**Background**

Moulding shops with horizontal injection moulding machines of 320 to 470 tons need a machine to empty the mould. We want a five-axis servo take-out robot with two arms, one for the moulded product and one for the runner. It stands on the fixed platen and sets both down beside the machine. It runs day and night.

**Goals**

- Carry 10 kg on the product arm, tooling included, with its centre up to 100 mm in front of the tool plate. Turn it by 90 degrees from upright to face down.
- Carry a 0.5 kg sprue on the runner arm.
- Travel at least 1500 mm sideways; each arm 650 mm along the machine and 1000 mm vertically. The arms never pass each other and need not use their full travels together.
- Leave the mould within 3 s, for 1000 mm down, 100 mm across and back.
- Return to a position within 0.1 mm.
- Offer four suction circuits with vacuum sensing and one clamp circuit at the tool.

**Constraints**

- Platen threads: six M16, in two rows 90 mm apart, three per row at 52 mm pitch.
- With arms raised, the bare tool stays 100 mm above the mounting face.
- At most 2600 mm long, 1900 mm wide and 1600 mm above the mounting face; at most 320 kg.
- Supply: single-phase 230 V, 4.6 kVA, and air at 0.5 MPa. Machine signals follow EUROMAP 67.
- If electricity fails, the arms must not fall and the part must stay held.
- 300 robots a year, at a middle price.
- The maker builds automation equipment. It can pay for a few simple tools but not for large casting tools, and a small team of fitters assembles each robot.

The designer's answer:

**What loads the robot**

The worst case is a traverse at its far end with both arms out toward the frame's tip. I allow 50 kg for the product slide with its arm and load, 40 kg for the runner slide, and 155 kg for everything that travels. The second load case is a 10 kg part lifted at 1 g, which doubles its weight at the wrist.

**Getting 1000 mm of drop under a 1600 mm ceiling**

A one-piece arm is simplest. On this slide the upper guide block ends 781 mm above the mounting face, and the arm must still fill it at the bottom. Raised by 1000 mm, the arm would stand 1781 mm high. I therefore use two stages. The first moves 550 mm, and a belt round a wheel at each of its ends moves the second twice as far, giving 1100 mm. The raised robot is 1426.5 mm high.

Both stages are 6063 extrusions. The second hangs from an 8 mm steel carrier, because its tube ends below the upper guide block. A 4 mm rib, 40 mm high where the tube ends, carries the bending up to that block.

**Two arms on one pair of rails**

If each arm had its own stretch of rail, their centres would need 2 × 650 + 245 = 1545 mm of spread. The present frame is 1681 mm wide for 965 mm of spread, so it would grow to about 2260 mm. The brief lets the travels overlap, so both arms share two size 20 rails and each has 720 mm while the other stands at its own end. The price is that the controller must keep them apart. A gap switch and facing buffers back it up. Whether the buffers can take both slides meeting at full speed, (50 + 40) × 1.2² / 2 = 65 J, has still to be worked out before release.

The cantilever is two hollow aluminium members, 45 × 75 mm, with the arms hanging between them. One rail lies on top of the near member and one on the inner face of the far one. The 10 kg load lowers the tip by about 49 N × 1023³ / (3 × 70,000 × 1.2 million) = 0.2 mm, if the members share it equally.

**A beam that must resist twist**

The arms twist the beam with (50 × 1.095 + 40 × 0.85) × 9.81 = 871 N m. An open channel of the same size and wall has several hundred times less torsional stiffness than a closed tube, so I take a 200 × 100 × 6 steel box section. At the far end the carriage stands 714 mm past the pedestal's top plate. There the tube twists 871 × 0.714 / 1.12 million = 0.55 mrad, or 0.6 mm at the product arm. This sag depends on position, so taught points include it.

Two size 25 rails stand 146 mm apart on the beam. The arms' moment about the front rail is about 806 N m, which makes a couple of 5.5 kN. With 1.5 kN of weight, each front block carries about 3.5 kN against a rating of 32.7 kN. A traverse start at 8 m/s² adds 8 × 88.75 = 710 N m of yaw, or about 1.9 kN of side load on each block, so the guides' life in work round the clock is to be tested.

Flat bars are welded under the rails and milled in one clamping. This gives a straight seat and shoulder without thinning the tube.

**Fixed belts and travelling motors**

A motor at the end of each axis would save moving mass, but two slides on one frame would then need two belt loops. I fix an open belt at both ends and let each slide carry its motor, so both slides pull on the same belt. The traverse is laid out the same way. On the vertical axes the motor stays on the slide and the belt moves with the first stage. Two plain idlers wrap the belt round the pulley; on the traverse about 17 of 24 teeth mesh.

| Axis | Motor, reducer | Belt force, rated / peak | Top speed |
|---|---|---|---|
| Traverse | 1000 W, 5:1 | 494 / 1483 N | 1.92 m/s |
| Crosswise | 400 W, 5:1 | 316 / 948 N | 1.2 m/s |
| Vertical | 750 W, 8:1 | 594 / 1783 N | 2.4 m/s at the tool |

- **Traverse:** 155 kg at 8 m/s² needs 1240 N, within the peak.
- **Crosswise:** 50 kg at 5 m/s² needs 250 N.
- **Vertical:** I allow 10 kg for the first stage and 20 kg for the loaded second stage, which counts double. Holding needs (10 + 2 × 20) × 9.81 = 490 N. Lifting at 1 g needs 10 × 14.7 + 2 × 20 × 19.6 = 930 N.

The vertical motors have 3.2 N m brakes, which hold 3.2 × 8 / 0.03056 = 838 N at the belt. The level axes have none.

**A wrist with two positions**

The part is either upright or face down, so a sixth servo would add cost and weight for positions nobody needs. A 50 mm air cylinder turns a flip block through a slotted yoke, and a set screw with a lock nut fixes each end.

The crank lies 30 mm behind the pivot and 18 mm below it. With the plate upright, 982 N × 30 mm gives 29.5 N m. The load at 100 mm, lifted at 1 g, needs 196 N × 125 mm = 24.5 N m. Face down, 881 N × 18 mm gives 15.9 N m. There a crosswise start at 5 m/s² needs about 7.5 N m.

The sprue gripper has a 20 mm cylinder that pulls with 143 N on two forked jaw tails. Each jaw presses with 35 to 47 N at its tip between 7 degrees open and shut. At a friction coefficient of 0.2 the two hold at least 14 N, against 10 N for the sprue at 1 g. Teeth and a lip add grip.

**Where the controls ride**

A cabinet on the floor would send every motor cable through the traverse chain. I put the control box on the carriage, mostly behind the beam, where it also partly balances the arms. Only six lines then pass the traverse chain. Two chains serve the slides, and one arches over each arm.

The valves sit in the crosswise tray. Each suction circuit has its own ejector and vacuum switch. The ejectors are normally open and the wrist valve keeps its position, so the part stays held without electricity as long as the air lasts. The clamp port has a normally closed valve: a valve that kept its air on without current would hold a spring-closed clamp open, while this one vents the port and lets the spring grip.

**Making 300 a year**

- **Pedestal, slides and carriers:** laser-cut steel, welded, then ground or milled where they locate something. Weld distortion is removed before guides go on.
- **Frame members and arm stages:** four extrusion dies. The members need one each, because their rails' lands lie on different faces, and each stage profile serves both arms. A fifth die makes the block hangers.
- **Covers and trays:** laser-cut and bent sheet, which needs no tools of its own.
- **Plastic:** one mould makes both beam caps. The box lid is drawn from ABS sheet over a raised tool.
- **Wrist and gripper:** mostly cut or milled from 6061, with jaws of 42CrMo4.

Servos, reducers, guides, belts, pulleys, cylinders, valves and chains are bought.

**Assembly and service**

The fitters bolt the beam on the pedestal, then add rails, stops and belt. The carriage, crosswise frame and traverse drive follow. The crosswise blocks slide on from the frame's tip, so the end plate there has to wait; both end plates follow the arms. Wrist, gripper, control box, crosswise tray and the remaining chains come next. Dowels set the motor plates and cross bars in place. The junction box hood and the slotted root cover lift off without disturbing other cables once their earth wires are undone.

**Check against the brief**

- **Product load, 10 kg at 100 mm, and 90 degree turn:** met by calculation in both wrist positions. At 125 mm nothing is left in hand for a 1 g lift.
- **Sprue, 0.5 kg:** met by calculation up to a thickness of about 11 mm, where the jaws stand 7 degrees open; thicker sprues are to be tested.
- **Travels:** met, with 1700, 720 and 1100 mm; of the 1700 mm, the traverse's shock absorbers must leave 1500 mm.
- **Take-out in 3 s:** to be tested. Two vertical moves take 2 × 0.66 s and two crosswise moves 2 × 0.28 s, which leaves 1.1 s for gripping and signals.
- **Repeatability, 0.1 mm:** to be tested; reducer play counts double at the tool.
- **Tool circuits:** met, with four suction ports, a vacuum switch for each, and one clamp port.
- **Platen threads:** met, with six M16 clearance holes in two rows 90 mm apart, three per row at 52 mm pitch.
- **Raised clearance:** met, with 135 mm under the upright tool plate and 129 mm at its lowest as it turns.
- **Size:** met, at 2342 × 1681 × 1426.5 mm.
- **Mass, 320 kg:** met on paper, at an estimated 277 kg, to which the heavy traverse guides and steel motor plates add. It must be weighed.
- **Supply:** voltage and air pressure met, at single-phase 230 V and 0.5 MPa. The motors total 3.3 kW rated; the draw in a full cycle against 4.6 kVA is to be tested.
- **EUROMAP 67:** a connector is provided; signals to be tested.
- **Electricity failure:** met by calculation for the arms, but missed for the grip, which holds only while the air lasts, as a power cut can stop the compressor too. The traverse still coasts an estimated 0.4 m on its shorted motor. At full speed it carries 155 × 1.92² / 2 = 286 J, so its buffers are only a last stop, and a safe end to the coast is missed too. Before release, both traverse stops must get shock absorbers for that energy and the motor's peak push of 1483 N. With half of the 200 mm of travel beyond the brief's 1500 mm, each must take 286 + 1483 × 0.1 = 434 J, or 4.3 kN on average. Their size has still to be worked out, and so has the hold of the stops, which four M6 screws fix to the beam. The handbook allows the robot to run only behind an interlocked fence that keeps people out of the arms' reach. The leads of its gate switches enter the junction box through the spare grommet and are wired in series with the stop button's two channels.
- **Volume and tooling:** met, with five dies, one mould and one forming tool.
- **Day and night running:** to be tested, above all the life of the traverse guides.
- **Price:** not costed.

Two weak spots remain. If the air fails, suction fades, and the pressure switch only stops the cycle. Before release, the tool must therefore get a clamp that a spring closes and air opens; its force and jaws have still to be worked out for the moulded product. The model still lacks this clamp, and the traverse's shock absorbers too. The runner arm's chain has just 20 mm of straight run left at the bottom of the stroke.

design.py (build123d, millimetres) builds the pieces and their assembly, and ends with product, the parts list, where each made piece names the folder of its shop programs. Its other words: bodies: what moves as one, the first standing still; joins: how the copies of a body hold; joints: a tree, each at 0 in the pose drawn; stops: copies that meet at the end of a range; loops: pins that close a linkage; couples: gears, screws, belts and cables; cables: drawn only; order: each copy with the way it comes from, and how far; show: about six seconds of the product at work; stands: false if it is held, hung or bolted down; mounted: what a wall, door or bench holds; slings: cloth or cord fast to two bodies; edge: stands at a table's edge; yearly: how many are made in a year; spec: the ratings, loads, sizes and flows of such a product; drives: what moves each axis; tools: tool points with their payload; tolerances: datums, sizes and fits that matter, by piece. Part 1 of 5:

FILE: design.py
"""Five-axis servo take-out robot for injection moulding machines: a traverse, and a product arm and a runner arm on one crosswise frame."""

import functools
import math
from contextlib import contextmanager
from types import SimpleNamespace as Sizes

from build123d import *


# ---- strokes
TRAVERSE_STROKE, CROSS_STROKE, STAGE_STROKE = 1700, 720, 550  # the second stage doubles 550 to 1100
PRODUCT_TO_TIP = 15  # what is left of the product arm's crosswise stroke
STOP_GAP = 1  # between the end of a stroke and its buffer

# ---- standard parts
PITCH = {3: 0.5, 4: 0.7, 5: 0.8, 6: 1, 8: 1.25, 10: 1.5}
CLEARANCE = {3: 3.4, 4: 4.5, 5: 5.5, 6: 6.6, 8: 9, 10: 11, 16: 18}
CAP, BUTTON, SUNK, GRUB = "ISO4762", "ISO7380", "ISO10642", "ISO4026"
CAP_HEAD = {3: 5.5, 4: 7, 5: 8.5, 6: 10, 8: 13, 10: 16}
COUNTERBORE = {4: 8, 5: 9.5, 6: 11, 8: 14}
CLINCH_NUT = {3: (4.2, 6.3, 1.5), 4: (5.4, 7.9, 2), 5: (6.4, 8.7, 2)}  # shank, body and height of self-clinching nuts
SKIM, GROUND_OFF = 0.5, 0.3  # rolled steel loses so much where it is milled for rails and blocks, and where it is ground
PRESS_FIT, BEARING_FIT = 0.02, 0.01  # seats of bushes and dowels, and of bearings (M7), are so much under size
SLIP_FIT, DOWEL_L = 0.05, 16  # a dowel stands half its length in a hole that is so much over size
DOWEL_POSITION = 0.03  # the zone for dowel holes that are reamed in one clamping
RUNNING_FIT = 0.03  # a shaft that runs in sintered bushes (f7) is so much under size
RAIL_PITCH = 60
RAIL25 = Sizes(name="25, long and low", kn=32.7, foot=23, high=22, waist=16.8, screw=6, hole=7, head=11, sink=9, top=36, gap=5.5, wide=48, long=104.6, steel=78.6, along=50, across=35, deep=6, kg_m=3.21, grams=570)
RAIL20 = Sizes(name="20, standard", kn=17.8, foot=20, high=17.5, waist=14.6, screw=5, hole=6, head=9.5, sink=8.5, top=30, gap=4.6, wide=44, long=77.5, steel=50.5, along=36, across=32, deep=6, kg_m=2.21, grams=300)
RAIL15 = Sizes(name="15, standard", kn=11.4, foot=15, high=15, waist=11, screw=4, hole=4.5, head=7.5, sink=5.3, top=28, gap=4.3, wide=34, long=61.4, steel=39.4, along=26, across=26, deep=5, kg_m=1.45, grams=180)
LAND_H, LAND_EDGE = 3, 3  # a rail's seat is milled so deep into a raised land, whose edge stays as the shoulder that lines the rail up
DIN_W, DIN_H, DIN_TROUGH = 35, 7.5, 27  # top-hat rail, EN 60715
BUFFER_D, BUFFER_L, BUFFER_STUD = 20, 25, 10
SENSOR_L, SENSOR_W, SENSOR_H, SENSOR_HOLES = 34, 14, 12, (5, 14)
CHAIN_H, CHAIN_R, CHAIN_WALL, CHAIN_TONGUE, CHAIN_HOLES = 34, 75, 1.5, 20, (-10, 10)
CHAIN_OUTER = CHAIN_R + CHAIN_H / 2

# ---- belts (HTD 8M and 5M), and the clamps for their ends
BELT8 = Sizes(name="HTD 8M, 8 mm pitch", pitch=8, wide=25, band=2.2, tooth=3.2, root=4.8, tip=3.2, groove=5.2, deep=3.4, clamp=(58, 40, 11), grooves=(-24, -16, -8, 0, 8, 16, 24), screws=(-19, 12), across=15.5)
BELT5 = Sizes(name="HTD 5M, 5 mm pitch", pitch=5, wide=20, band=1.7, tooth=2, root=2.8, tip=1.8, groove=3.2, deep=2.2, clamp=(36, 34, 6), grooves=(-15, -10, -5, 0, 5, 10, 15), screws=(-12.5, 12.5), across=13)
JACK_SCREWS, JACK_DEEP, CLAMP_COVER_T = (-8, 8), 7, 4
TENSIONER_T, TENSIONER_SCREWS, TENSIONER_GAP, TENSIONER_JACK = 12, (-9, 9), 6, (5, -7)

# ---- omega drives: the origin lies on the plate's face under the pulley, z points to the belt's plane, y to its straight run
# The belts have high-flex steel cords, which may be bent backward round 80 (8M) and 40 (5M).
BEARING6001 = Sizes(name="6001", bore=12, outside=28, wide=8, ring=17.1)
BEARING6900 = Sizes(name="6900", bore=10, outside=22, wide=6, ring=13.8)
LARGE = Sizes(name="Large", belt=BELT8, teeth=24, pulley_r=29.9, flange=66, rim=1.5, boss=40, idler_r=40, idler_l=28, collar=4, bearing=BEARING6001,
              axle_foot=24, axle_washer=3.5, axle_screw=(6, 45), plate=12, window=44, pilot=60, circle=70, screw=6, deep=10, shaft=20, shaft_l=40, key=(6, 28), grub=(5, 12),
              frame=80, corner=24, motor_circle=90, motor_pilot=70, motor_shaft=19, motor_shaft_l=35, reducer_l=100, hub=44, hub_screw=(5, 16, 15.5), rotor=(42, 50))
SMALL = Sizes(name="Small", belt=BELT5, teeth=24, pulley_r=18.5, flange=43, rim=1, boss=26, idler_r=20, idler_l=22, collar=3, bearing=BEARING6900,
              axle_foot=20, axle_washer=3, axle_screw=(5, 35), plate=10, window=30, pilot=40, circle=52, screw=5, deep=8, shaft=14, shaft_l=35, key=(5, 25), grub=(4, 6),
              frame=60, corner=17, motor_circle=70, motor_pilot=50, motor_shaft=14, motor_shaft_l=30, reducer_l=119, hub=32, hub_screw=(4, 12, 11), rotor=(32, 45))
BELT_PRESSED = 0.2  # the belt's tension draws its back so far on to the idlers
AXLE_SPIGOT, PILOT_H, SHOULDER_H, MOTOR_FLANGE, HUB_Z = 2, 3, 4, 10, 16
TRAVERSE_AXIS = Sizes(name="Traverse", drive=LARGE, reach=98.5, idlers=(-47, 47), watts=1000, torque=3.18, inertia=3, ratio=5, brake=0, long=165, grams=3500)
CROSS_AXIS = Sizes(name="Crosswise", drive=SMALL, reach=26, idlers=(-42.5, 42.5), watts=400, torque=1.27, inertia=0.6, ratio=5, brake=0, long=128, grams=1400)
VERTICAL_AXIS = Sizes(name="Vertical", drive=LARGE, reach=106.5, idlers=(-62, 32), watts=750, torque=2.39, inertia=1.5, ratio=8, brake=3.2, long=152, grams=3100)
MOTOR_RPM, MOTOR_PEAK, GEAR_EFFICIENCY, AIR_MPA = 3000, 3, 0.95, 0.5
for drive in (LARGE, SMALL):
    drive.belt_z = drive.collar + drive.idler_l / 2
    drive.pulley_l = drive.belt.wide + 2 + 2 * drive.rim
    drive.key_z = (SHOULDER_H + drive.shaft_l) / 2 - drive.plate

# ---- pedestal
FOOT_X, FOOT_Y, FOOT_T = (135, 495), 90, 15 - GROUND_OFF
FOOT_BOLTS = [(x, y, FOOT_T) for x in (165, 255) for y in (-52, 0, 52)]  # M16 into the fixed platen
PEDESTAL_TOP, TOP_PLATE_T, SIDE_Y, SIDE_T = 369, 12 - GROUND_OFF, 86, 6
SIDE_TOP = PEDESTAL_TOP - TOP_PLATE_T
SIDE_OUTLINE = [(137, FOOT_T), (492, FOOT_T), (517, 133, 36), (1287, 298, 46), (1297, SIDE_TOP), (228, SIDE_TOP)]
BELLY_LINE, BELLY_T, BELLY_R = [(488.5, FOOT_T + 0.5), (514, 136), (1284, 301), (1293, SIDE_TOP - 1)], 4, 38
WEB_X = 300
SIDE_PORTS, SIDE_PORT_D = [(621, 312), (975, 312)], 38
SIDE_HOLES = [(x, z) for x in (206, 276) for z in (61, 121)] + [(858, 257), (888, 257)]
BEAM_BOLTS = [(x, y) for x in (260, 420, 700, 1000, 1250) for y in (-38, 38)]

# ---- traverse
LENGTH = 2342
BEAM_X, BEAM_W, BEAM_H, BEAM_WALL, BEAM_R = (105, LENGTH - 105), 200, 100, 6, 12
BEAM_TOP = PEDESTAL_TOP + BEAM_H
BEAM_MID = (LENGTH / 2, 0, PEDESTAL_TOP + BEAM_H / 2)
RAIL_PAD = (30, 6)  # flat bar, welded on the beam under each rail
Z_SEAT, Z_RAIL_Y, Z_RAIL_L, Z_BELT_Y = BEAM_TOP + RAIL_PAD[1] - LAND_H, 73, 2020, 20
END_CAP_L, END_CAP_TOP, END_CAP_WALL, END_CAP_SLANT, END_CAP_NOSE = 156, 122, 2.5, 14, (180, 92)
END_CAP_NOTCH = [(END_CAP_TOP, BEAM_H), (END_CAP_TOP, 44), (END_CAP_TOP + 16, 19, 6), (END_CAP_L + 1, 17.5), (END_CAP_L + 1, BEAM_H)]  # its foot leans for the parting
END_CAP_SCREWS = [(135, y, PEDESTAL_TOP) for y in (-55, 55)]
FRAME_X = (178, 444)
FRAME_MID = sum(FRAME_X) / 2
STOP_FACE = FRAME_X[0] - STOP_GAP - BUFFER_L
STOP_X, STOP_Y, STOP_BASE, STOP_TOP, STOP_POST_Y, STOP_BUFFER_Z = (124, 220), (-42, 46), 9, 526, (-28, 34), 512
STOP_SCREWS = [(x, y, BEAM_TOP + STOP_BASE) for x, y in ((134, -36), (134, 40), (210, -36), (210, -10))]
STOP_CLAMP_X, STOP_JACK_SUNK = STOP_FACE + 5 + BELT8.clamp[0] / 2, 10
Z_BELT_LAND = BEAM_TOP + STOP_BASE + BELT8.clamp[2]
DOG_W, DOG_H, DOG_L, DOG_Y, DOG_SCREWS = 12, 18, 42, -19, (-13, 13)  # a dog at each end of the traverse
ZONE_X, ZONE_Y, ZONE_SCREWS = (1270, 1990), -39, (-340, 0, 340)  # the cam that tells that the arms are outside the moulding machine
Z_SENSOR_X = 296
DOG_X = (Z_SENSOR_X - SENSOR_L + 8 - DOG_L / 2, Z_SENSOR_X - SENSOR_L + 6 + DOG_L / 2 + TRAVERSE_STROKE)
Z_TRAY_X, Z_TRAY_Y, Z_TRAY_Z, Z_TRAY_LIP = (937, 2180), 245, 346, 368
Z_TRAY_SCREWS = [(x, BEAM_W / 2, 398) for x in (1160, 1410, 1660, 1910, 2160)]
Z_CHAIN = Sizes(wide=70, y=195, bend=1258, fixed=1140, moving=395)
DUCT_X, DUCT_SCREWS = (493, 860), [(x, BEAM_W / 2, 417) for x in (543, 753)]
FILTER_AT, FILTER_SCREWS = (302, 150, 403), [(x, BEAM_W / 2, 425) for x in (284, 320)]
FILTER_EARS = [(FILTER_AT[0] + x, FILTER_AT[1] - 23, FILTER_AT[2]) for x in (-22, 22)]
JUNCTION_X, JUNCTION_Y, JUNCTION_TOP, JUNCTION_T = (Z_TRAY_X[0], 1143), 122, 440, 1.5
JUNCTION_PORTS = {"pendant": (16, 226, 370), "spare": (16, 203, 412), "pressure": (16, 170, 412), "air": (16, 142, 412), "mains": (24, 194, 374), "machine": (24, 155, 374)}
JUNCTION_SCREWS = [(x, Z_TRAY_Y, 360) for x in (960, 1120)]
JUNCTION_TOP_SCREWS = [(x, 184, JUNCTION_TOP - JUNCTION_T) for x in (JUNCTION_X[0] + 13, JUNCTION_X[1] - 13)]
JUNCTION_RAIL = Sizes(at=(1040, 184, Z_TRAY_Z + 2), long=112, units={"Terminal block": (60, 72, 52), "Circuit breaker": (85, 36, 77)})
BEAM_EARTH, EARTH_PORT = (1230, BEAM_W / 2, 425), (140, 420)
TRAY_EARTH, JUNCTION_EARTH = (1125, 138, Z_TRAY_Z + 2), (1105, 228, JUNCTION_TOP - JUNCTION_T)

# ---- carriage and crosswise frame
CARRIAGE_Y, CARRIAGE_T, BLOCK_SLOT = (-98, 150), 20 - SKIM, 5.5
CARRIAGE_Z = (Z_SEAT + RAIL25.top - BLOCK_SLOT, Z_SEAT + RAIL25.top - BLOCK_SLOT + CARRIAGE_T)
Z_BLOCKS, Z_BLOCK_SUNK = [(FRAME_MID + x, y) for x in (-92, 92) for y in (-Z_RAIL_Y, Z_RAIL_Y)], 7.5
CROSS_BARS, CROSS_BAR_W, CROSS_BAR_T, BAR_SEAT = (-47, 125), 50, 17, 1  # the bars lie in seats that are milled into the members
CROSS_BAR_BOLTS, BAR_TOP = [(FRAME_MID + x, y) for x in (-54, 54) for y in (-13, 13)], CARRIAGE_Z[1] + CROSS_BAR_T
MEMBER_W, MEMBER_H, MEMBER_Y, MEMBER_FLOOR = 45, 75, (-1243, 388), 13
FRAME_Z = BAR_TOP - BAR_SEAT
FRAME_TOP, MEMBER_Z = FRAME_Z + MEMBER_H, FRAME_Z + MEMBER_H / 2
NEAR_X, FAR_X = FRAME_X[0] + MEMBER_W / 2, FRAME_X[1] - MEMBER_W / 2
FAR_FACE = FRAME_X[1] - MEMBER_W
MEMBER_BOLTS, MEMBER_SUNK = [(x, y) for x in (NEAR_X, FAR_X) for y in (-13, 13)], 9.5
MEMBER_PORTS = [(x, z) for x in (-16, 16) for z in (-31, 31)]
X_RAIL_L, X_RAIL_MID = 1240, -618
FRAME_END_T, FRAME_END_BASE, FRAME_END_Z, FRAME_END_BEVEL = 25, 15, (-39, 41), 30
X_BUFFER_AT = (357.5, 586)
Z_DRIVE_AT = (FRAME_MID, Z_BELT_Y + LARGE.belt_z, Z_BELT_LAND + BELT8.band + TRAVERSE_AXIS.reach)
Z_PLATE_SCREWS, Z_PLATE_DOWELS = ([(FRAME_MID + s * x, Z_DRIVE_AT[1] + LARGE.plate / 2) for s in (-1, 1)] for x in (74, 24))
Z_PLATE_EAR, Z_LEAD_HOLE, BAR_DOWEL = 20, (310, -12), (FRAME_MID, 10)
CARRIAGE_DOWELS = Z_PLATE_DOWELS + [(BAR_DOWEL[0], bar + BAR_DOWEL[1]) for bar in CROSS_BARS]
Z_HANGER_SCREWS = [(FAR_X, Z_CHAIN.y + y, FRAME_Z) for y in (-22, 22)]
X_TRAY_Y, X_TRAY_WALL, X_TRAY_BARS = (-1190, 272), [(17, 590), (30, FRAME_Z)], (-850, -215, 225)
TRAY_BAR_T, TRAY_SCREW_X = 6, 103.5
X_CHAIN_FIXED, X_CHAIN_W = -150, 57
PRODUCT_X_CHAIN, RUNNER_X_CHAIN = Sizes(x=140, bend=-1128, end=20), Sizes(x=68, bend=-690, end=80)
ROOT_Y, ROOT_X, ROOT_TOP, ROOT_R = (-168, X_TRAY_Y[1]), 174, 722, 20
ROOT_TAB_SCREWS = [(FRAME_X[0], y, FRAME_TOP - 6) for y in (-182, -196)]
ROOT_FOOT_SCREWS = [(x, ROOT_Y[1] - 14, FRAME_Z) for x in (55, 155)]
CABLE_PORT, CABLE_PORT_D = (185, 686), 54  # from the control box to the root cover
ROOT_EARTH, X_TRAY_EARTH = (110, 235, ROOT_TOP - 1.5), (130, 235, FRAME_Z + 2)
VALVES_AT, VALVES, TRAY_PORT = (96, 120, FRAME_Z + 2), (110, 160, 70), (164, 76)
GAUGE_Y, GAUGE_LINE, GAUGE_PITCH = (-240, -40), [(FRAME_X[1], 612), (FRAME_X[1], 596), (462, 596), (476, 550)], 48
GAUGE_SCREWS = [(FRAME_X[1], y, 607) for y in (GAUGE_Y[0] + 24, GAUGE_Y[1] - 24)]

# ---- control box
BOX_Y, BOX_Z, BOX_SKIRT, BOX_T, BOX_R, BOX_FLANGE = (55, 390), (620, 808), 600, 1.5, 10, 28
BOX_SCREWS, BOX_END_SCREWS = [(y, FRAME_TOP - 6) for y in (76, 364)], [(x, z) for x in (FRAME_X[0] + 18, FRAME_X[1] - 18) for z in (650, 775)]
VENTS, VENT_AF = [(365 - 17.5 * i, 713 - 20 * k - 10 * (i % 2)) for i in range(9) for k in range(4)], 11.5
LID_Z, LID_T, LID_SLOPES, LID_SCREWS = (790, 852), 2, (24, 40, 80), [(y, 799) for y in (95, 350)]
LID_SHOULDER, LID_SEAT = 814, 3.25  # from the box's side to the lid's skin at its screws
CHASSIS_Z, CHASSIS_T = FRAME_TOP + 22, 2
DECK = CHASSIS_Z + CHASSIS_T
CHASSIS_POSTS = [(NEAR_X, 85), (NEAR_X, 377), (FAR_X, 148), (FAR_X, 350)]
CHASSIS_PORT, FAN_AT, FAN_HOLES = (258, 318), (406, 98), 50
BOX_EARTH_Z, FRAME_EARTH = 765, (FAR_FACE, 320, MEMBER_Z)
BOARD_PLUGS = {"supply": (0, 42), "controller": (26, 0), "valves": (-27, -4), "fan": (4, -42)}
BOARD_AT, BOARD, BOARD_HOLES, BOARD_LIFT = (236, 202), (70, 100, 1.6), (60, 90), 6
UNITS = {  # middle on the chassis, size, and whether its two ears lie along x or y
    "Drive unit": ((345, 243), (120, 190, 165), "Y"),
    "Power supply": ((212, 312), (40, 96, 115), "Y"),
    "Mains filter": ((334, 90), (57, 45, 95), "X"),
    "Braking resistor": ((330, 367), (165, 30, 60), "X"),
    "Earth bar": ((423, 245), (26, 156, 18), "Y"),
}
BOX_RAIL = Sizes(at=(241, 107, DECK), long=88, units={"Safety relay": (99, 22.5, 120), "Branch breaker": (85, 18, 77), "Contactor": (85, 45, 93)})
EAR = 12

# ---- arms: u runs along the traverse from the arm's middle, v from the first stage's outer face toward the other arm
ARM_X, PRODUCT_Y, RUNNER_Y = 290, -1080, -130
SLIDE_Z = (FRAME_TOP + RAIL20.top - SKIM, FRAME_TOP + RAIL20.top - SKIM + SMALL.plate)
NEAR_U, FAR_BLOCK_U = NEAR_X - ARM_X, FAR_FACE - RAIL20.top - ARM_X
X_BLOCKS_V, SLIDE_NOSE, SLIDE_SUNK = (-88, 60), 97, 5
UPRIGHT_U, UPRIGHT_V, UPRIGHT_Z, SIDE_WEB_T = (-47, 36), (SKIM - RAIL20.top - 20, SKIM - RAIL20.top), (531, 789), 10
IDLER_GAP_V, Y_FOOT_V = -87.5, -61  # slide plate and hanger are cut back so far for the lower idler, and the motor plate's foot ends here
SLIDE_OUTLINE = [(-112, -127, 5), (-20, -150, 20), (89, -150, 5), (89, -92, 5), (159, -92, 5), (159, SLIDE_NOSE, 5), (88, SLIDE_NOSE, 3), (88, Y_FOOT_V, 1), (72, Y_FOOT_V, 1), (72, IDLER_GAP_V, 2),
                 (37, IDLER_GAP_V, 2), (37, UPRIGHT_V[0]), (UPRIGHT_U[0], UPRIGHT_V[0]), (UPRIGHT_U[0], 112, 5), (-112, 112, 5)]
Y_BLOCKS_Z = (570, 742)
X_DRIVE_AT, Y_DRIVE_AT = (128, 28, SLIDE_Z[0]), (74, -112.7, 694)
X_BELT_BACK = ARM_X + X_DRIVE_AT[0] - CROSS_AXIS.reach
X_BELT_Z = SLIDE_Z[0] - SMALL.belt_z
X_ANCHORS, X_ANCHOR_L, X_ANCHOR_END = (-1220, -5), 40, 430
X_ANCHOR_SCREWS = [(FAR_X, y) for y in (-10, 10)]
JACK_BLOCK, JACK_BLOCK_SCREWS, JACK_GAP = (40, 20, 15), [(-9, 0), (9, 0)], 4
Y_PLATE_V, Y_PLATE_Z, Y_PLATE_SEAT = (-153.5, -16), (618, 760), SLIDE_Z[1] - SKIM
Y_PLATE_SCREWS, Y_PLATE_DOWELS = ([(Y_DRIVE_AT[0] + LARGE.plate / 2, v) for v in row] for row in ((-128, -97.5, -70), (-141.5, -83.5)))
HANGER_T, HANGER_V, HANGER_Z, HANGER_FLANGE = 20, (-122, -54), (550, SLIDE_Z[0] + SKIM), (22, 14)
HANGER_SCREWS = [(32, v) for v in (-114, -96)]
BUMPER_AT, BUMPER = (113, SLIDE_NOSE - 10), (34, 20, 28)
BUMPER_SCREWS = [(BUMPER_AT[0] + u, BUMPER_AT[1]) for u in (-10, 10)]
X_SENSOR_AT, Y_SENSORS_Z, GAP_SENSOR_AT = (118, -58, SLIDE_Z[0]), (545, 776), (145, 66, SLIDE_Z[1])
SLIDE_LEAD_HOLES, SLIDE_EARTH = [(118, -45), (10, -62)], (-30, -120, SLIDE_Z[1])
DRIVE_COVER_U, DRIVE_COVER_V, DRIVE_COVER_Z, DRIVE_COVER_T = (-3, 183), -52, (649, 785), 1.5
DRIVE_COVER_SCREWS = [(Y_PLATE_SCREWS[0][0], Y_PLATE_V[0], z) for z in (680, 708)]
STAGE_Z, STAGE_W, STAGE_D, STAGE_WEB, STAGE_CHANNEL = (505, 1365), 70, 37, 10, 38
STAGE_MID = sum(STAGE_Z) / 2
STAGE_PORTS = [(u, v) for u in (-27, 27) for v in (7, 30)]
OUTER_RAIL_L, INNER_RAIL_L = 820, 854
END_PLATE_T, ARM_BUFFER_AT = 12, (-46, 6)
BUFFER_PAD = (10, 25, 20)  # beside each end of the web, so that the buffer's whole face bears
BELT_U = Y_DRIVE_AT[0] - LARGE.belt_z
Y_BELT_LAND = Y_DRIVE_AT[1] + VERTICAL_AXIS.reach + BELT8.band
Y_CLAMP_Z = STAGE_Z[1] - 2 - BELT8.clamp[0] / 2
WHEEL_V, WHEEL_Z, WHEEL_R, WHEEL_TEETH, WHEEL_FLANGE = 48, 1353, 28.1, 36, 61
WHEEL_BLOCK_U, WHEEL_BLOCK_V, WHEEL_BLOCK_H, WHEEL_BLOCK_REAR = (BELT_U - 20, BELT_U + 20), (Y_BELT_LAND + BELT8.clamp[2], 93), 58, (36, 42)  # lower behind this v
WHEEL_BLOCK_SCREWS = [(BELT_U + s * u, v) for s in (-1, 1) for u, v in ((15, 12), (11, 87.5))]
ARM_COVER_U, ARM_COVER_V, ARM_COVER_T = 80, (-8, 97), 1.2
ARM_COVER_SCREWS = [(ARM_COVER_U - ARM_COVER_T, v, STAGE_Z[1] + END_PLATE_T / 2) for v in (18, 76)]
ARM_COVER_LIP_SCREW = (BELT_U, ARM_COVER_V[1] - ARM_COVER_T, STAGE_Z[1] + END_PLATE_T / 2)
SLIDE_CLAMP_Z, SLIDE_ARM_H, STAGE_CLAMP_Z = 680, 46, 1270
CARRIER_U, CARRIER_V, CARRIER_Z = (-32, 34.5), (STAGE_WEB + RAIL15.top, STAGE_WEB + RAIL15.top + 8), (1055, 1335)
RIB_T, RIB_H, RIB_KNEE = 4, (40, 10), 1180  # the rib that takes the tube's moment on to the upper block
INNER_BLOCKS_Z = (1100, 1300)
TUBE_W, TUBE_D, TUBE_WALL, TUBE_Z = 60, 40, 3, (396, 1174)
TUBE_V = CARRIER_V[1] + TUBE_D / 2
TUBE_PORTS = [(u, TUBE_V + v) for u in (-24.5, 24.5) for v in (-14.5, 14.5)]
STRIP_V, STRIP_Z, STRIP_T = (46, 62), (560, 945), 3
STRIP_SCREWS = [(-TUBE_W / 2, sum(STRIP_V) / 2, z) for z in (STRIP_Z[0] + 18, STRIP_Z[1] - 18)]
TUBE_SCREWS = [(u, CARRIER_V[1], z) for u in (-24.5, 24.5) for z in (1066, 1130, 1150)]
STAGE_CLAMP_SCREWS = [(24, CARRIER_V[1], STAGE_CLAMP_Z + z) for z in (-12, 12)]
TUBE_CAP_T, CAP_PORT_U, CAP_PORT_D, ARCH_W, ARCH_H = 6, -13, 22, 36, 50
Y_CHAIN_V, Y_CHAIN_U = 80, -93
PRODUCT_Y_CHAIN = Sizes(wide=50, bend=1334.5, fixed=748, end=1262)
RUNNER_Y_CHAIN = Sizes(wide=38, bend=1298, fixed=728, end=1214)  # its foot lies low in its post, so that it has length to spare with the arm on its buffer
POST_U, POST_V, POST_TOP, POST_T = Y_CHAIN_U - CHAIN_OUTER, (43, 112), 819, 2
POST_SCREWS = [(NEAR_U, v) for v in (60, 102)]
POST_PORT, POST_PORT_D = (76, 680), 38  # the cables' way through the runner arm's post
X_CHAIN_TOP, CHAIN_TAB_H = FRAME_Z + 2 + 2 * CHAIN_OUTER, 24

# ---- wrist and sprue gripper, about the second stage's middle
HAND_PORTS = [(u, v - TUBE_V) for u, v in TUBE_PORTS]
ADAPTER, ADAPTER_Z = (88, 60), (381, TUBE_Z[0])
ADAPTER_SCREWS = [(u, v) for u in (-37, 37) for v in (-22, 22)]
FLIP_BORE, GRIP_BORE = 50, 20
FLIP_PORTS, GRIP_PORT_Z, GRIP_WAYS = [(v, 322) for v in (-12, 12)], 300, [(-23, 0), (23, 0), (0, 15)]  # two air lines and the switches' lead pass the gripper block
TOOL_PORTS, OUTLET_Z = [(u, 0) for u in (-22, -11, 0, 11, 22)], ADAPTER_Z[0] + 6  # four for suction and one for the tool's clamp
CYLINDER, CYLINDER_Z, CYLINDER_SCREWS = (72, 58), (227, 340), [(u, v) for u in (-24, 24) for v in (-19, 19)]
CHEEK_T, CHEEK_R, CHEEK_SCREWS = 6, 13, [(v, z) for v in (-19, 19) for z in (234, 247)]
CHEEK_REAR, TIE_AT, TIE_D = 35, (28, 176), 8
PIVOT, PIVOT_PIN, BUSH_D, BUSH_FLANGE = (-22, 182), (12, 90), 16, (20, 2)
PIVOT_D = PIVOT_PIN[0] - RUNNING_FIT
CRANK, CRANK_PIN = (30, 18), 8  # the crank lies 30 behind and 18 below the pivot: 29 N m hold the plate upright
CRANK_AT, FLIP_STROKE = (PIVOT[0] + CRANK[0], PIVOT[1] - CRANK[1]), sum(CRANK)
FLIP_FACE, TONGUE_T, TONGUE_TOP, EAR_TOP = PIVOT[0] - 15, 7, 232, CRANK_AT[1] + 8
STOP_BAR_V, STOP_BAR_Z, FLIP_STOP_U, FLIP_STOP_Z = (-24, -14), (205, CYLINDER_Z[0]), 16, 213
STOP_BAR_SCREWS = [(sum(STOP_BAR_V) / 2, z) for z in (211, 222)]
TOOL_Z, TOOL_T, TOOL_LOBES, TOOL_LOBE_R = 170, 10, (84, 50), 10
TOOL_SCREWS = [(0, TOOL_Z + z) for z in (-10, 10)]
YOKE_TOP = CYLINDER_Z[0] - FLIP_STROKE - 1
GRIP_BLOCK_U, GRIP_BLOCK_Z = (-62, 58), (350, TUBE_Z[0])
GRIP_BODY, GRIP_BODY_Z, GRIP_PLATE_T = (34, 24), (250, GRIP_BLOCK_Z[0]), 3
GRIP_SCREWS = [(u, z) for u in (-12.5, 12.5) for z in (262, 292)]
JAW_PIVOT, JAW_L, JAW_OPEN, JAW_WIDEST = (10, 216), 46, 7, 22
JAW_LIP, JAW_TEETH, TOOTH_DEEP = (1.5, 3), ((-40, -37, -34, -31, -28, -25), (-9, -6, -3, 0, 3, 6, 9)), 1.2  # a lip at the tip, and crossed grooves behind it
JAW_TAIL, TAIL_Y, CLEVIS_TOP = 55, (0.1, 5), 18  # the tails rise steeply when the jaws are shut, which multiplies the rod's pull
JAW_PIN_Z = JAW_PIVOT[1] + JAW_PIVOT[0] * math.tan(math.radians(JAW_TAIL - JAW_OPEN))


# ======================================================================== features

X, Y, Z = Vector(1, 0, 0), Vector(0, 1, 0), Vector(0, 0, 1)
AXES, PLANES = {"X": X, "Y": Y, "Z": Z}, {"X": Plane.YZ, "Y": Plane.XZ, "Z": Plane.XY}
CUT = Mode.SUBTRACT


def about(size, middle=0):
    return middle - size / 2, middle + size / 2


def square(side):
    return [(x, y) for x in about(side) for y in about(side)]


def rectangle(a, b, r=0):
    return [(a[0], b[0], r), (a[1], b[0], r), (a[1], b[1], r), (a[0], b[1], r)]


def outline(points):
    """A face from its corners (a, b), or (a, b, radius) where they are round."""
    corners, edges = [], []
    for before, here, after in zip(points[-1:] + points[:-1], points, points[1:] + points[:1]):
        at, r = Vector(*here[:2]), here[2] if len(here) > 2 else 0
        back, on = (Vector(*before[:2]) - at).normalized(), (Vector(*after[:2]) - at).normalized()
        half = math.radians(back.get_angle(on)) / 2
        corners.append((at + back * r / math.tan(half), at + (back + on).normalized() * (r / math.sin(half) - r), at + on * r / math.tan(half)) if r else (at,))
    for corner, following in zip(corners, corners[1:] + corners[:1]):
        if len(corner) == 3:
            edges.append(Edge.make_three_point_arc(*corner))
        if (following[0] - corner[-1]).length > 1e-5:
            edges.append(Edge.make_line(corner[-1], following[0]))
    return Face(Wire(edges))


def folded(points, t, r=None):
    """The section of a sheet that lies to the left of a line, bent at each corner with the inside radius r."""
    line, near, far = [Vector(*p) for p in points], [], []
    ways = [(b - a).normalized() for a, b in zip(line, line[1:])]
    for k, at in enumerate(line):
        before, after = ways[max(k - 1, 0)], ways[min(k, len(ways) - 1)]
        other = at + Z.cross(before + after) * t / (1 + before.dot(after))
        inner = (r[k - 1] if isinstance(r, tuple) else r or t) if 0 < k < len(ways) else None
        radii = (0, 0) if inner is None else (inner + t, inner) if before.cross(after).Z > 0 else (inner, inner + t)
        near.append((at.X, at.Y, radii[0]))
        far.append((other.X, other.Y, radii[1]))
    return near + far[::-1]


def prism(axis, section, span, mode=Mode.ADD):
    """Extrudes a sketch or a list of corners along an axis; they are (y, z), (x, z) or (x, y)."""
    face = outline(section) if isinstance(section, list) else section
    extrude(Pos(AXES[axis] * span[0]) * (PLANES[axis] * face), amount=span[1] - span[0], dir=AXES[axis], mode=mode)


def block(x, y, z, mode=Mode.ADD):
    with Locations((sum(x) / 2, sum(y) / 2, sum(z) / 2)):
        Box(abs(x[1] - x[0]), abs(y[1] - y[0]), abs(z[1] - z[0]), mode=mode)


def rod(axis, d, span, places=((0, 0),), mode=Mode.ADD):
    prism(axis, Sketch([Pos(*p) * Face(Wire.make_circle(d / 2)) for p in places]), span, mode)


def turned(profile):
    """Revolves corners (radius, z) about z."""
    revolve(Plane.XZ * outline(profile), Axis.Z)


def on(axis, level, places):
    """Points on the plane across an axis."""
    return [tuple(p[:"XYZ".index(axis)]) + (level,) + tuple(p["XYZ".index(axis):2]) for p in places]


def moved(points, by):
    return [tuple(a + b for a, b in zip(p, tuple(by))) for p in points]


def drill(piece, points, way, d, depth, through=True, ream=False, thread=None, bore=None, sink=None):
    """Holes from points on a face; bore is a counterbore (d, depth), sink a countersink's diameter, thread (size, depth)."""
    if not hasattr(piece, "holes"):
        piece.blank, piece.holes = piece.part, []
    with_hole = [(d / 2, depth)] + ([(thread[0] / 2, thread[1])] if thread else []) + ([(bore[0] / 2, bore[1])] if bore else [])
    for r, length in with_hole:
        add([Solid.make_cylinder(r, length, Plane(p, z_dir=way)) for p in points], mode=CUT)
    if sink:
        add([Solid.make_cone(sink / 2, d / 2, (sink - d) / 2, Plane(p, z_dir=way)) for p in points], mode=CUT)
    piece.holes += [Sizes(at=Vector(p), way=way, d=d, depth=depth, through=through, ream=ream, thread=thread, bore=bore, sink=sink) for p in points]


def tap(piece, points, way, m, depth, through=False, bore=None):
    drill(piece, points, way, round(m - PITCH[m], 1), depth if through else depth + 2 * PITCH[m], through, thread=(m, depth), bore=bore)


def clear(piece, points, way, m, depth, head=None):
    """Clearance holes; head is SUNK, or the depth of a counterbore."""
    drill(piece, points, way, CLEARANCE[m], depth, sink=2.24 * m if head == SUNK else None, bore=(COUNTERBORE[m], head) if head and head != SUNK else None)


def dowel_holes(piece, points, way, d, depth, fit, through=False):
    drill(piece, points, way, d + fit, depth, through, ream=True)


def clinch(piece, points, way, m, t):
    """Holes in a sheet, with a self-clinching nut behind each."""
    drill(piece, points, way, CLINCH_NUT[m][0], t)
    piece.nuts = getattr(piece, "nuts", []) + [(m, Frame(Vector(p) + way * t, way)) for p in points]


def finished(piece):
    """The part, with its lists of holes and nuts, and its shape before them."""
    part = piece.part
    part.blank, part.holes, part.nuts = getattr(piece, "blank", None), getattr(piece, "holes", []), getattr(piece, "nuts", [])
    return part


def mirrored(part):
    """The same piece for the other hand."""
    with BuildPart() as piece:
        add(part)
        mirror(about=Plane.XZ, mode=Mode.REPLACE)
    over = lambda v: Vector(v.X, -v.Y, v.Z)
    piece.blank = part.blank and part.blank.mirror(Plane.XZ)
    piece.holes = [Sizes(**{**vars(h), "at": over(h.at), "way": over(h.way)}) for h in part.holes]
    return finished(piece)


class Frame:
    """A place and three directions; left-handed where it stands for a mirror image."""

    def __init__(self, at=(0, 0, 0), z=Z, y=None, x=None):
        self.at, self.z = Vector(at), z
        self.y = y if y is not None else Z if abs(z.Z) < 0.9 else Y
        self.x = x if x is not None else self.y.cross(z)

    def way(self, v):
        v = Vector(v)
        return self.x * v.X + self.y * v.Y + self.z * v.Z

    def point(self, p):
        return self.at + self.way(p)

    def points(self, places):
        return [tuple(self.point(p)) for p in places]

    def __mul__(self, other):
        return Frame(self.point(other.at), self.way(other.z), self.way(other.y), self.way(other.x))

    left = property(lambda self: self.x.cross(self.y).dot(self.z) < 0)
    location = property(lambda self: Plane(self.at, self.x, self.z).location)


def across(axis, level=0):
    """The mirror in a plane across an axis."""
    x, y, z = (-v if name == axis else v for name, v in AXES.items())
    return Frame(AXES[axis] * 2 * level, z, y, x)


PIECES = {}
ROUND = ("X", 0)


def made(name, material, finish, symmetric=None, twin=None):
    """Lists a piece that the shop makes; symmetric is its plane of symmetry, twin the name of its mirror image."""
    def listed(function):
        PIECES[name] = Sizes(make=functools.cache(function), symmetric=symmetric, twin=twin, entry={"folder": name.lower().replace(" ", "_"), "material": material, "finish": finish})
        return PIECES[name].make
    return listed


def bought(name, sold_as, make, *sizes, symmetric=ROUND, **entry):
    PIECES.setdefault(name, Sizes(make=functools.cache(lambda: make(*sizes)), symmetric=symmetric, twin=None, entry={"bought": sold_as, **entry}))
    return name


def rail_holes(length):
    count = int((length - 14) // RAIL_PITCH) + 1
    return [(k - (count - 1) / 2) * RAIL_PITCH for k in range(count)]


def block_holes(rail):
    return [(a, b, rail.top) for a in about(rail.along) for b in about(rail.across)]


def clamp_holes(belt, level=0):
    return [(a, b, level) for a in belt.screws for b in (-belt.across, belt.across)]


def chain_holes(run, end):
    """In a chain's own frame: the two screws of the tongue on the run at y = run x radius."""
    return [(-end - CHAIN_TONGUE / 2, run * CHAIN_OUTER, z) for z in CHAIN_HOLES]


def ears(size, along):
    reach = size["XY".index(along)] / 2 + EAR / 2
    return [(s, 0) if along == "X" else (0, s) for s in (-reach, reach)]


STEEL, SHEET, SHAFT = "mild steel S235", "steel DC01", "steel C45"
ALUMINIUM, EXTRUDED = "aluminium 6061-T6", "aluminium 6063-T6"
WHITE, GREY, PALE_GREY = "#f4f2f1 paint", "#77777a paint", "#d9d7d6 paint"
BLACK, SATIN, HARD_GREY = "#222224 anodised aluminium", "#d9d7d6 anodised aluminium", "#bab6af anodised aluminium"

# ---- where units sit on the pieces that carry them
HOME, FAR_END, FAR_STOP = Frame(), Frame((LENGTH, 0, 0), Z, -Y), across("X", FRAME_MID + TRAVERSE_STROKE / 2)
Z_DRIVE, Y_DRIVE, X_DRIVE = Frame(Z_DRIVE_AT, -Y, -Z), Frame(Y_DRIVE_AT, -X, Y), Frame(X_DRIVE_AT, -Z, -X)
# a rail's frame: y points to its shoulder
Z_RAILS = [Frame((LENGTH / 2, -s * Z_RAIL_Y, Z_SEAT), Z, Y * s) for s in (1, -1)]
NEAR_RAIL, FAR_RAIL = Frame((NEAR_X, X_RAIL_MID, FRAME_TOP), Z, X), Frame((FAR_FACE, X_RAIL_MID, MEMBER_Z), -X, -Z)
OUTER_RAIL, INNER_RAIL = Frame((0, 0, STAGE_MID), -Y, X), Frame((0, STAGE_WEB, STAGE_MID), Y, X)
Z_BLOCK_SEATS = [Frame((x, y, Z_SEAT)) for x, y in Z_BLOCKS]
NEAR_BLOCK_SEATS = [Frame((NEAR_U, v, FRAME_TOP), Z, -X) for v in X_BLOCKS_V]
FAR_BLOCK_SEAT = Frame((FAR_FACE - ARM_X, X_BLOCKS_V[0], MEMBER_Z), -X, -Z)
OUTER_BLOCK_SEATS = [Frame((0, 0, z), -Y, -X) for z in Y_BLOCKS_Z]
INNER_BLOCK_SEATS = [Frame((0, STAGE_WEB, z), Y, X) for z in INNER_BLOCKS_Z]
# a belt clamp's frame: x along the belt toward its end, z = 0 on the land between the teeth, which point to -z
Z_CLAMP, Y_CLAMP = Frame((STOP_CLAMP_X, Z_BELT_Y, Z_BELT_LAND), Z, -Y), Frame((BELT_U, Y_BELT_LAND, Y_CLAMP_Z), -Y, -X)
X_CLAMP = Frame((X_BELT_BACK - BELT5.band, 0, X_BELT_Z), X, Z)
SLIDE_CLAMP, STAGE_CLAMP = Frame((BELT_U, WHEEL_V - WHEEL_R, SLIDE_CLAMP_Z), -Y, -X), Frame((BELT_U, WHEEL_V + WHEEL_R, STAGE_CLAMP_Z), Y, X)
Z_SENSORS, Y_SENSORS = [Frame((Z_SENSOR_X, y, CARRIAGE_Z[0]), -Z, Y) for y in (DOG_Y, ZONE_Y)], [Frame((UPRIGHT_U[1], -47, z), X, Z) for z in Y_SENSORS_Z]
X_SENSOR, GAP_SENSOR = Frame(X_SENSOR_AT, -Z, -X), Frame(GAP_SENSOR_AT, Z, -X)
CAMS = [("Switch dog", Frame((x, DOG_Y, BEAM_TOP)), DOG_SCREWS) for x in DOG_X] + [("Zone cam", Frame((sum(ZONE_X) / 2, ZONE_Y, BEAM_TOP)), ZONE_SCREWS)]
Z_CHAIN_FRAME = Frame((Z_CHAIN.bend, Z_CHAIN.y, Z_TRAY_Z + 2 + CHAIN_OUTER), -Y, Z)
BOTTOM = across("Z", STAGE_MID)
JACK_SEATS = [Frame((FAR_X, y + s * (X_ANCHOR_L / 2 + JACK_GAP + JACK_BLOCK[1] / 2), FRAME_TOP), Z, -Y * s) for y, s in zip(X_ANCHORS, (1, -1))]
# the runner arm's stop at the root: a buffer block on the front cross bar, whose buffer meets the upright
ROOT_STOP = Frame((ARM_X + BUMPER_AT[0], RUNNER_Y - UPRIGHT_V[0] + STOP_GAP + BUFFER_L + SLIDE_NOSE, BAR_TOP - SLIDE_Z[1]), Z, -Y)
TENSIONER_SEATS = [Frame((s * (BELT5.clamp[0] + TENSIONER_GAP) / 2, 0, 0), Z, -Y * s) for s in (-1, 1)]


def rail_points(frame, length, level=0):
    return frame.points([(a, 0, level) for a in rail_holes(length)])


def rail_box(frame, along, across):
    """The spans in x, y and z of a stretch of the land under a rail."""
    return [tuple(sorted(span)) for span in zip(*frame.points(zip(along, across, (0, LAND_H))))]


def shoulder(rail, frame, along):
    block(*rail_box(frame, along, (rail.foot / 2, rail.foot / 2 + LAND_EDGE)))


def din_screws(rail):
    return moved([(0, y, 0) for y in about(rail.long - 24)], rail.at)


def block_points(rail, seats, lift=0):
    return [p for seat in seats for p in seat.points(moved(block_holes(rail), Z * lift))]


def sensor_points(frame, level=0):
    return frame.points([(a, 0, level) for a in SENSOR_HOLES])


def reducer_points(drive, frame, level=0):
    return frame.points(on("Z", level, square(round(drive.circle / math.sqrt(2), 1))))


def idler_points(axis, frame=HOME):
    return frame.points([(x, axis.reach - axis.drive.idler_r + BELT_PRESSED, 0) for x in axis.idlers])


def drive_holes(piece, axis, frame):
    """The reducer's pilot and screws, and the seats of the two idler axles."""
    drive = axis.drive
    drill(piece, [frame.at], -frame.z, drive.window, drive.plate)
    drill(piece, [frame.point((0, 0, -drive.plate))], frame.z, drive.pilot, PILOT_H + 0.5, through=False, ream=True)
    clear(piece, reducer_points(drive, frame), -frame.z, drive.screw, drive.plate, SUNK)
    tap(piece, idler_points(axis, frame), -frame.z, drive.axle_screw[0], drive.plate, True, bore=(drive.bearing.bore, AXLE_SPIGOT))


# ======================================================================== pedestal and traverse beam

@made("Foot", STEEL, WHITE)
def make_foot():
    with BuildPart() as p:
        prism("Z", rectangle(FOOT_X, (-FOOT_Y, FOOT_Y), 3), (0, FOOT_T))
        clear(p, FOOT_BOLTS, -Z, 16, FOOT_T)
    return finished(p)


@made("Pedestal side", STEEL, WHITE)
def make_pedestal_side():
    with BuildPart() as p:
        prism("Y", SIDE_OUTLINE, (0, SIDE_T))
        drill(p, on("Y", 0, SIDE_PORTS), Y, SIDE_PORT_D, SIDE_T)
        tap(p, on("Y", 0, SIDE_HOLES), Y, 6, SIDE_T, True)  # for the user's accessories
    return finished(p)


@made("Pedestal web", STEEL, WHITE)
def make_pedestal_web():
    with BuildPart() as p:
        block((WEB_X, WEB_X + SIDE_T), about(2 * (SIDE_Y - SIDE_T)), (FOOT_T, SIDE_TOP))
    return finished(p)


@made("Pedestal belly", STEEL, WHITE)
def make_pedestal_belly():
    with BuildPart() as p:
        prism("Y", folded(BELLY_LINE, BELLY_T, BELLY_R), about(2 * (SIDE_Y - SIDE_T)))
    return finished(p)


@made("Pedestal top", STEEL, WHITE)
def make_pedestal_top():
    with BuildPart() as p:
        prism("Z", rectangle((SIDE_OUTLINE[-1][0], SIDE_OUTLINE[-2][0]), (-FOOT_Y, FOOT_Y), 3), (SIDE_TOP, PEDESTAL_TOP))
        tap(p, on("Z", PEDESTAL_TOP, BEAM_BOLTS), -Z, 10, TOP_PLATE_T, True)
    return finished(p)


@made("Traverse beam", STEEL, WHITE)
def make_traverse_beam():
    with BuildPart() as p:
        prism("X", rectangle(about(BEAM_W), about(BEAM_H, BEAM_MID[2]), BEAM_R), BEAM_X)
        prism("X", rectangle(about(BEAM_W - 2 * BEAM_WALL), about(BEAM_H - 2 * BEAM_WALL, BEAM_MID[2]), BEAM_R - BEAM_WALL), BEAM_X, CUT)
        for rail in Z_RAILS:
            tap(p, rail_points(rail, Z_RAIL_L, BEAM_TOP - Z_SEAT), -Z, RAIL25.screw, BEAM_WALL, True)
        tap(p, [seat.point((x, 0, 0)) for _, seat, screws in CAMS for x in screws], -Z, 4, BEAM_WALL, True)
        drill(p, on("Z", BEAM_TOP, BEAM_BOLTS), -Z, 18, BEAM_WALL)  # the way in for the beam's screws
        clear(p, on("Z", PEDESTAL_TOP, BEAM_BOLTS), Z, 10, BEAM_WALL)
        tap(p, moved(STOP_SCREWS + FAR_STOP.points(STOP_SCREWS), -Z * STOP_BASE), -Z, 6, BEAM_WALL, True)
        tap(p, END_CAP_SCREWS + FAR_END.points(END_CAP_SCREWS), Z, 4, BEAM_WALL, True)
        tap(p, Z_TRAY_SCREWS + DUCT_SCREWS + FILTER_SCREWS, -Y, 5, BEAM_WALL, True)
        tap(p, [BEAM_EARTH], -Y, 4, BEAM_WALL, True)
    return finished(p)


@made("Rail pad", STEEL, WHITE)
def make_rail_pad():
    with BuildPart() as p:
        block(about(Z_RAIL_L), about(RAIL_PAD[0]), (BEAM_TOP - Z_SEAT, LAND_H))
        block(about(Z_RAIL_L), (-RAIL_PAD[0] / 2, RAIL25.foot / 2), (0, LAND_H), CUT)
        clear(p, rail_points(HOME, Z_RAIL_L), -Z, RAIL25.screw, Z_SEAT - BEAM_TOP)
    return finished(p)


def switch_cam(long, screws):
    with BuildPart() as p:
        block(about(long), about(DOG_W), (0, DOG_H))
        clear(p, [(x, 0, DOG_H) for x in screws], -Z, 4, DOG_H, SUNK)
    return finished(p)


@made("Switch dog", STEEL, "zinc steel")
def make_switch_dog():
    return switch_cam(DOG_L, DOG_SCREWS)


@made("Zone cam", STEEL, "zinc steel")
def make_zone_cam():
    return switch_cam(ZONE_X[1] - ZONE_X[0], ZONE_SCREWS)


def end_cap_body(inset):
    """The beam cap's skin, or its room where inset is the wall."""
    wall, mouth = END_CAP_WALL - inset, END_CAP_L + bool(inset)
    rows = [(mouth, BEAM_W + 2.4, BEAM_H + 2.4), (BEAM_X[0] - 2, BEAM_W + 0.4, BEAM_H + 0.4), (-10, *(s - 2 * END_CAP_WALL for s in END_CAP_NOSE))]
    with BuildPart() as body:
        loft([Plane.YZ.offset(x) * outline(rectangle(about(w + 2 * wall), about(h + 2 * wall), BEAM_R + wall)) for x, w, h in rows], ruled=True)
        split(bisect_by=END_CAP_FACE.offset(inset), keep=Keep.TOP)
        fillet(body.faces().sort_by(Axis.X)[0].edges(), 10 - inset)
    return body.part


END_CAP_FACE = Plane((9, 0, 0), x_dir=Y, z_dir=X.rotate(Axis.Y, -END_CAP_SLANT))


def end_cap_skin():
    with BuildPart() as skin:
        add(end_cap_body(0))
        with BuildSketch(END_CAP_FACE):  # the panel for the name, and the grooves over and under it
            RectangleRounded(120, 34, 4)
            with GridLocations(24, 52, 5, 2):
                RectangleRounded(5, 12, 2)
        extrude(amount=0.6, dir=X, mode=CUT)
    return skin.part


@made("Beam cap", "ABS", "#f4f2f1 plastic")
def make_beam_cap():
    with BuildPart() as p:
        add(end_cap_skin())
        add(end_cap_body(END_CAP_WALL), mode=CUT)
        prism("Y", END_CAP_NOTCH, about(BEAM_W + 20), CUT)
        for x, y, _ in END_CAP_SCREWS:  # ribs that seat on the beam
            block((BEAM_X[0] - 8, END_CAP_L), about(10, y), (-BEAM_H / 2 - 1.5, -BEAM_H / 2))
        clear(p, moved(END_CAP_SCREWS, -Z * (BEAM_MID[2] + 4)), Z, 4, 4)
    return finished(p)


STOP_JACK_SCREWS = [(STOP_X[0], Z_BELT_Y + y, Z_BELT_LAND - JACK_DEEP) for y in JACK_SCREWS]

@made("Traverse stop", ALUMINIUM, "aluminium", twin="Traverse stop mirrored")
def make_traverse_stop():
    deck = BEAM_TOP + STOP_BASE
    with BuildPart() as p:
        prism("Z", rectangle(STOP_X, STOP_Y, 4), (BEAM_TOP, deck))
        prism("Z", rectangle((STOP_X[0], STOP_FACE), STOP_POST_Y, 4), (deck, STOP_TOP))
        clear(p, STOP_SCREWS, -Z, 6, STOP_BASE)
        tap(p, Z_CLAMP.points(clamp_holes(BELT8, -BELT8.clamp[2])), -Z, 4, STOP_BASE, True)
        tap(p, [(STOP_FACE, 0, STOP_BUFFER_Z)], -X, 6, 12)
        clear(p, STOP_JACK_SCREWS, X, 4, STOP_FACE - STOP_X[0], STOP_JACK_SUNK)
    return finished(p)


@made("Traverse stop mirrored", ALUMINIUM, "aluminium")
def make_traverse_stop_mirrored():
    return mirrored(make_traverse_stop())


def toothed_clamp(belt, thick):
    """Grooves for the belt's teeth, between two lips that stay a little under its back."""
    (long, wide, _), lip = belt.clamp, belt.band - 0.2
    block(about(long), about(wide), (-thick, lip))
    block(about(long), about(belt.wide + 0.2), (0, lip), CUT)
    for x in belt.grooves:
        block(about(belt.groove, x), about(belt.wide + 0.2), (-belt.deep, 0), CUT)
        rod("Z", belt.groove, (-belt.deep, lip), [(x, y) for y in about(belt.wide + 0.2)], CUT)


@made("Large belt clamp", ALUMINIUM, "aluminium", ("Y", 0))
def make_large_belt_clamp():
    long, wide, thick = BELT8.clamp
    with BuildPart() as p:
        toothed_clamp(BELT8, thick)
        for x, y, _ in clamp_holes(BELT8):  # slots, so that two jack screws can draw the belt tight
            prism("Z", rectangle(about(8.5, x), about(4.5, y), 2.25), (-thick, BELT8.band), CUT)
        tap(p, [(long / 2, y, -JACK_DEEP) for y in JACK_SCREWS], -X, 4, 10)
    return finished(p)


@made("Clamp cover", STEEL, "blackened steel", ("Y", 0))
def make_clamp_cover():
    """Presses the belt into the clamp's grooves; on an arm's lower end it trips the home switch, and on its upper end the end switch."""
    long, wide, _ = BELT8.clamp
    with BuildPart() as p:
        block((2 - long / 2, long / 2 + 2), about(wide), (BELT8.band, BELT8.band + CLAMP_COVER_T))
        clear(p, clamp_holes(BELT8, BELT8.band + CLAMP_COVER_T), -Z, 4, CLAMP_COVER_T, SUNK)
    return finished(p)


@made("Small belt clamp", ALUMINIUM, "aluminium", ("Y", 0))
def make_small_belt_clamp():
    thick = BELT5.clamp[2]
    with BuildPart() as p:
        toothed_clamp(BELT5, thick)
        clear(p, clamp_holes(BELT5, -thick), Z, 4, thick + BELT5.band)
    return finished(p)


def tensioner_holes(level):
    return [(a, b, level) for a in TENSIONER_SCREWS for b in (-BELT5.across, BELT5.across)]


@made("Belt tensioner", ALUMINIUM, "aluminium")
def make_belt_tensioner():
    """Two face each other on the doubling belt's ends; a screw through the one draws the other toward it."""
    long, (y, z) = BELT5.clamp[0], TENSIONER_JACK
    with BuildPart() as p:
        toothed_clamp(BELT5, TENSIONER_T)
        for a, b, _ in tensioner_holes(0):
            prism("Z", rectangle(about(4.5 + TENSIONER_GAP, a), about(4.5, b), 2.25), (-TENSIONER_T, BELT5.band), CUT)
        clear(p, [(long / 2, y, z)], -X, 4, long)
        tap(p, [(long / 2, -y, z)], -X, 4, 14)
    return finished(p)


@made("Traverse tray", SHEET, WHITE)
def make_traverse_tray():
    with BuildPart() as p:
        prism("X", folded([(BEAM_W / 2, 410), (BEAM_W / 2, Z_TRAY_Z), (Z_TRAY_Y, Z_TRAY_Z), (Z_TRAY_Y, Z_TRAY_LIP)], 2), Z_TRAY_X)
        clear(p, Z_TRAY_SCREWS, Y, 5, 2)
        clear(p, Z_CHAIN_FRAME.points(chain_holes(-1, Z_CHAIN.bend - Z_CHAIN.fixed)), -Z, 4, 2)
        clinch(p, JUNCTION_SCREWS, -Y, 4, 2)
        clinch(p, din_screws(JUNCTION_RAIL), -Z, 4, 2)
    return finished(p)


@made("Junction box", SHEET, WHITE)
def make_junction_box():
    """A hood that lifts off the two end walls and leaves the wiring in place."""
    t, low = JUNCTION_T, Z_TRAY_Z + 2.5
    with BuildPart() as p:
        prism("X", folded([(Z_TRAY_Y + t, low), (Z_TRAY_Y + t, JUNCTION_TOP), (JUNCTION_Y, JUNCTION_TOP), (JUNCTION_Y, low)], t), JUNCTION_X)
        clear(p, JUNCTION_SCREWS, Y, 4, t)
        clear(p, JUNCTION_TOP_SCREWS, Z, 4, t)
    return finished(p)


def junction_wall(x, inward):
    """An end wall, welded on the tray, with a flange under the hood."""
    t, floor, top, near, far = JUNCTION_T, Z_TRAY_Z + 2, JUNCTION_TOP - JUNCTION_T, JUNCTION_Y + JUNCTION_T + 0.5, Z_TRAY_Y - 0.5
    prism("X", [(near, floor), (far - 4, floor), (far - 2, floor + 3), (far - 2, Z_TRAY_LIP + 1), (far, Z_TRAY_LIP + 1), (far, top - 2 * t), (near, top - 2 * t)], sorted((x, x + inward * t)))
    prism("Y", folded([(x + inward * 22, top), (x, top), (x, top - 20)][::inward], t), (near + 2, far - 2))


@made("Junction port wall", SHEET, WHITE)
def make_junction_port_wall():
    with BuildPart() as p:
        junction_wall(JUNCTION_X[0], 1)
        clinch(p, JUNCTION_TOP_SCREWS[:1], -Z, 4, JUNCTION_T)
        for d, y, z in JUNCTION_PORTS.values():
            drill(p, [(JUNCTION_X[0], y, z)], X, d, JUNCTION_T)
    return finished(p)


@made("Junction chain wall", SHEET, WHITE)
def make_junction_chain_wall():
    """Closes the box round the traverse chain."""
    with BuildPart() as p:
        junction_wall(JUNCTION_X[1], -1)
        block(about(10, JUNCTION_X[1]), about(Z_CHAIN.wide + 2, Z_CHAIN.y), (Z_TRAY_Z, Z_TRAY_Z + 3 + CHAIN_H), CUT)
        clinch(p, JUNCTION_TOP_SCREWS[1:], -Z, 4, JUNCTION_T)
        drill(p, [(JUNCTION_X[1], *EARTH_PORT)], -X, 16, JUNCTION_T)
    return finished(p)


@made("Air line duct", SHEET, WHITE)
def make_air_line_duct():
    with BuildPart() as p:
        prism("X", folded([(BEAM_W / 2, 427), (BEAM_W / 2, 379), (BEAM_W / 2 + 28, 379), (BEAM_W / 2 + 28, 402)], 2), DUCT_X)
        clear(p, DUCT_SCREWS, Y, 5, 2)
    return finished(p)


@made("Filter bracket", SHEET, WHITE)
def make_filter_bracket():
    x, y, z = FILTER_AT
    with BuildPart() as p:
        prism("X", folded([(BEAM_W / 2, 436), (BEAM_W / 2, z), (y + 28, z)], 2), about(60, x))
        drill(p, [FILTER_AT], Z, 42, 2)
        clear(p, FILTER_SCREWS, Y, 5, 2)
        clear(p, FILTER_EARS, Z, 4, 2)
    return finished(p)


# ======================================================================== carriage and crosswise frame

@made("Carriage plate", STEEL, GREY)
def make_carriage_plate():
    (low, top), face, inner = CARRIAGE_Z, Z_DRIVE_AT[1], Z_RAIL_Y - RAIL25.wide / 2
    half = [(89, 1, 4), (89, face - 2, 4), (57, face - 2), (57, face + 1, 1), (37, face + 1, 1), (37, face - 2)]
    with BuildPart() as p:
        prism("Z", rectangle(FRAME_X, CARRIAGE_Y, 5), CARRIAGE_Z)
        prism("Z", [(FRAME_MID + x, *rest) for x, *rest in half] + [(FRAME_MID - x, *rest) for x, *rest in half[::-1]], CARRIAGE_Z, CUT)  # for the belt and its idlers
        for span in ((CARRIAGE_Y[0], -inner), about(RAIL25.wide + 2, Z_RAIL_Y)):  # the front blocks lie against a shoulder
            block(FRAME_X, span, (low, low + BLOCK_SLOT), CUT)
        clear(p, block_points(RAIL25, Z_BLOCK_SEATS, CARRIAGE_T - BLOCK_SLOT), -Z, RAIL25.screw, CARRIAGE_T, Z_BLOCK_SUNK)
        tap(p, [(x, bar + y, top) for bar in CROSS_BARS for x, y in CROSS_BAR_BOLTS], -Z, 8, CARRIAGE_T, True)
        tap(p, on("Z", top, Z_PLATE_SCREWS), -Z, 6, CARRIAGE_T, True)
        dowel_holes(p, on("Z", top, CARRIAGE_DOWELS), -Z, 6, CARRIAGE_T, -PRESS_FIT, True)
        tap(p, [at for seat in Z_SENSORS for at in sensor_points(seat)], Z, 3, 10)
        clear(p, on("Z", top, [Z_LEAD_HOLE]), -Z, 8, CARRIAGE_T)
    return finished(p)
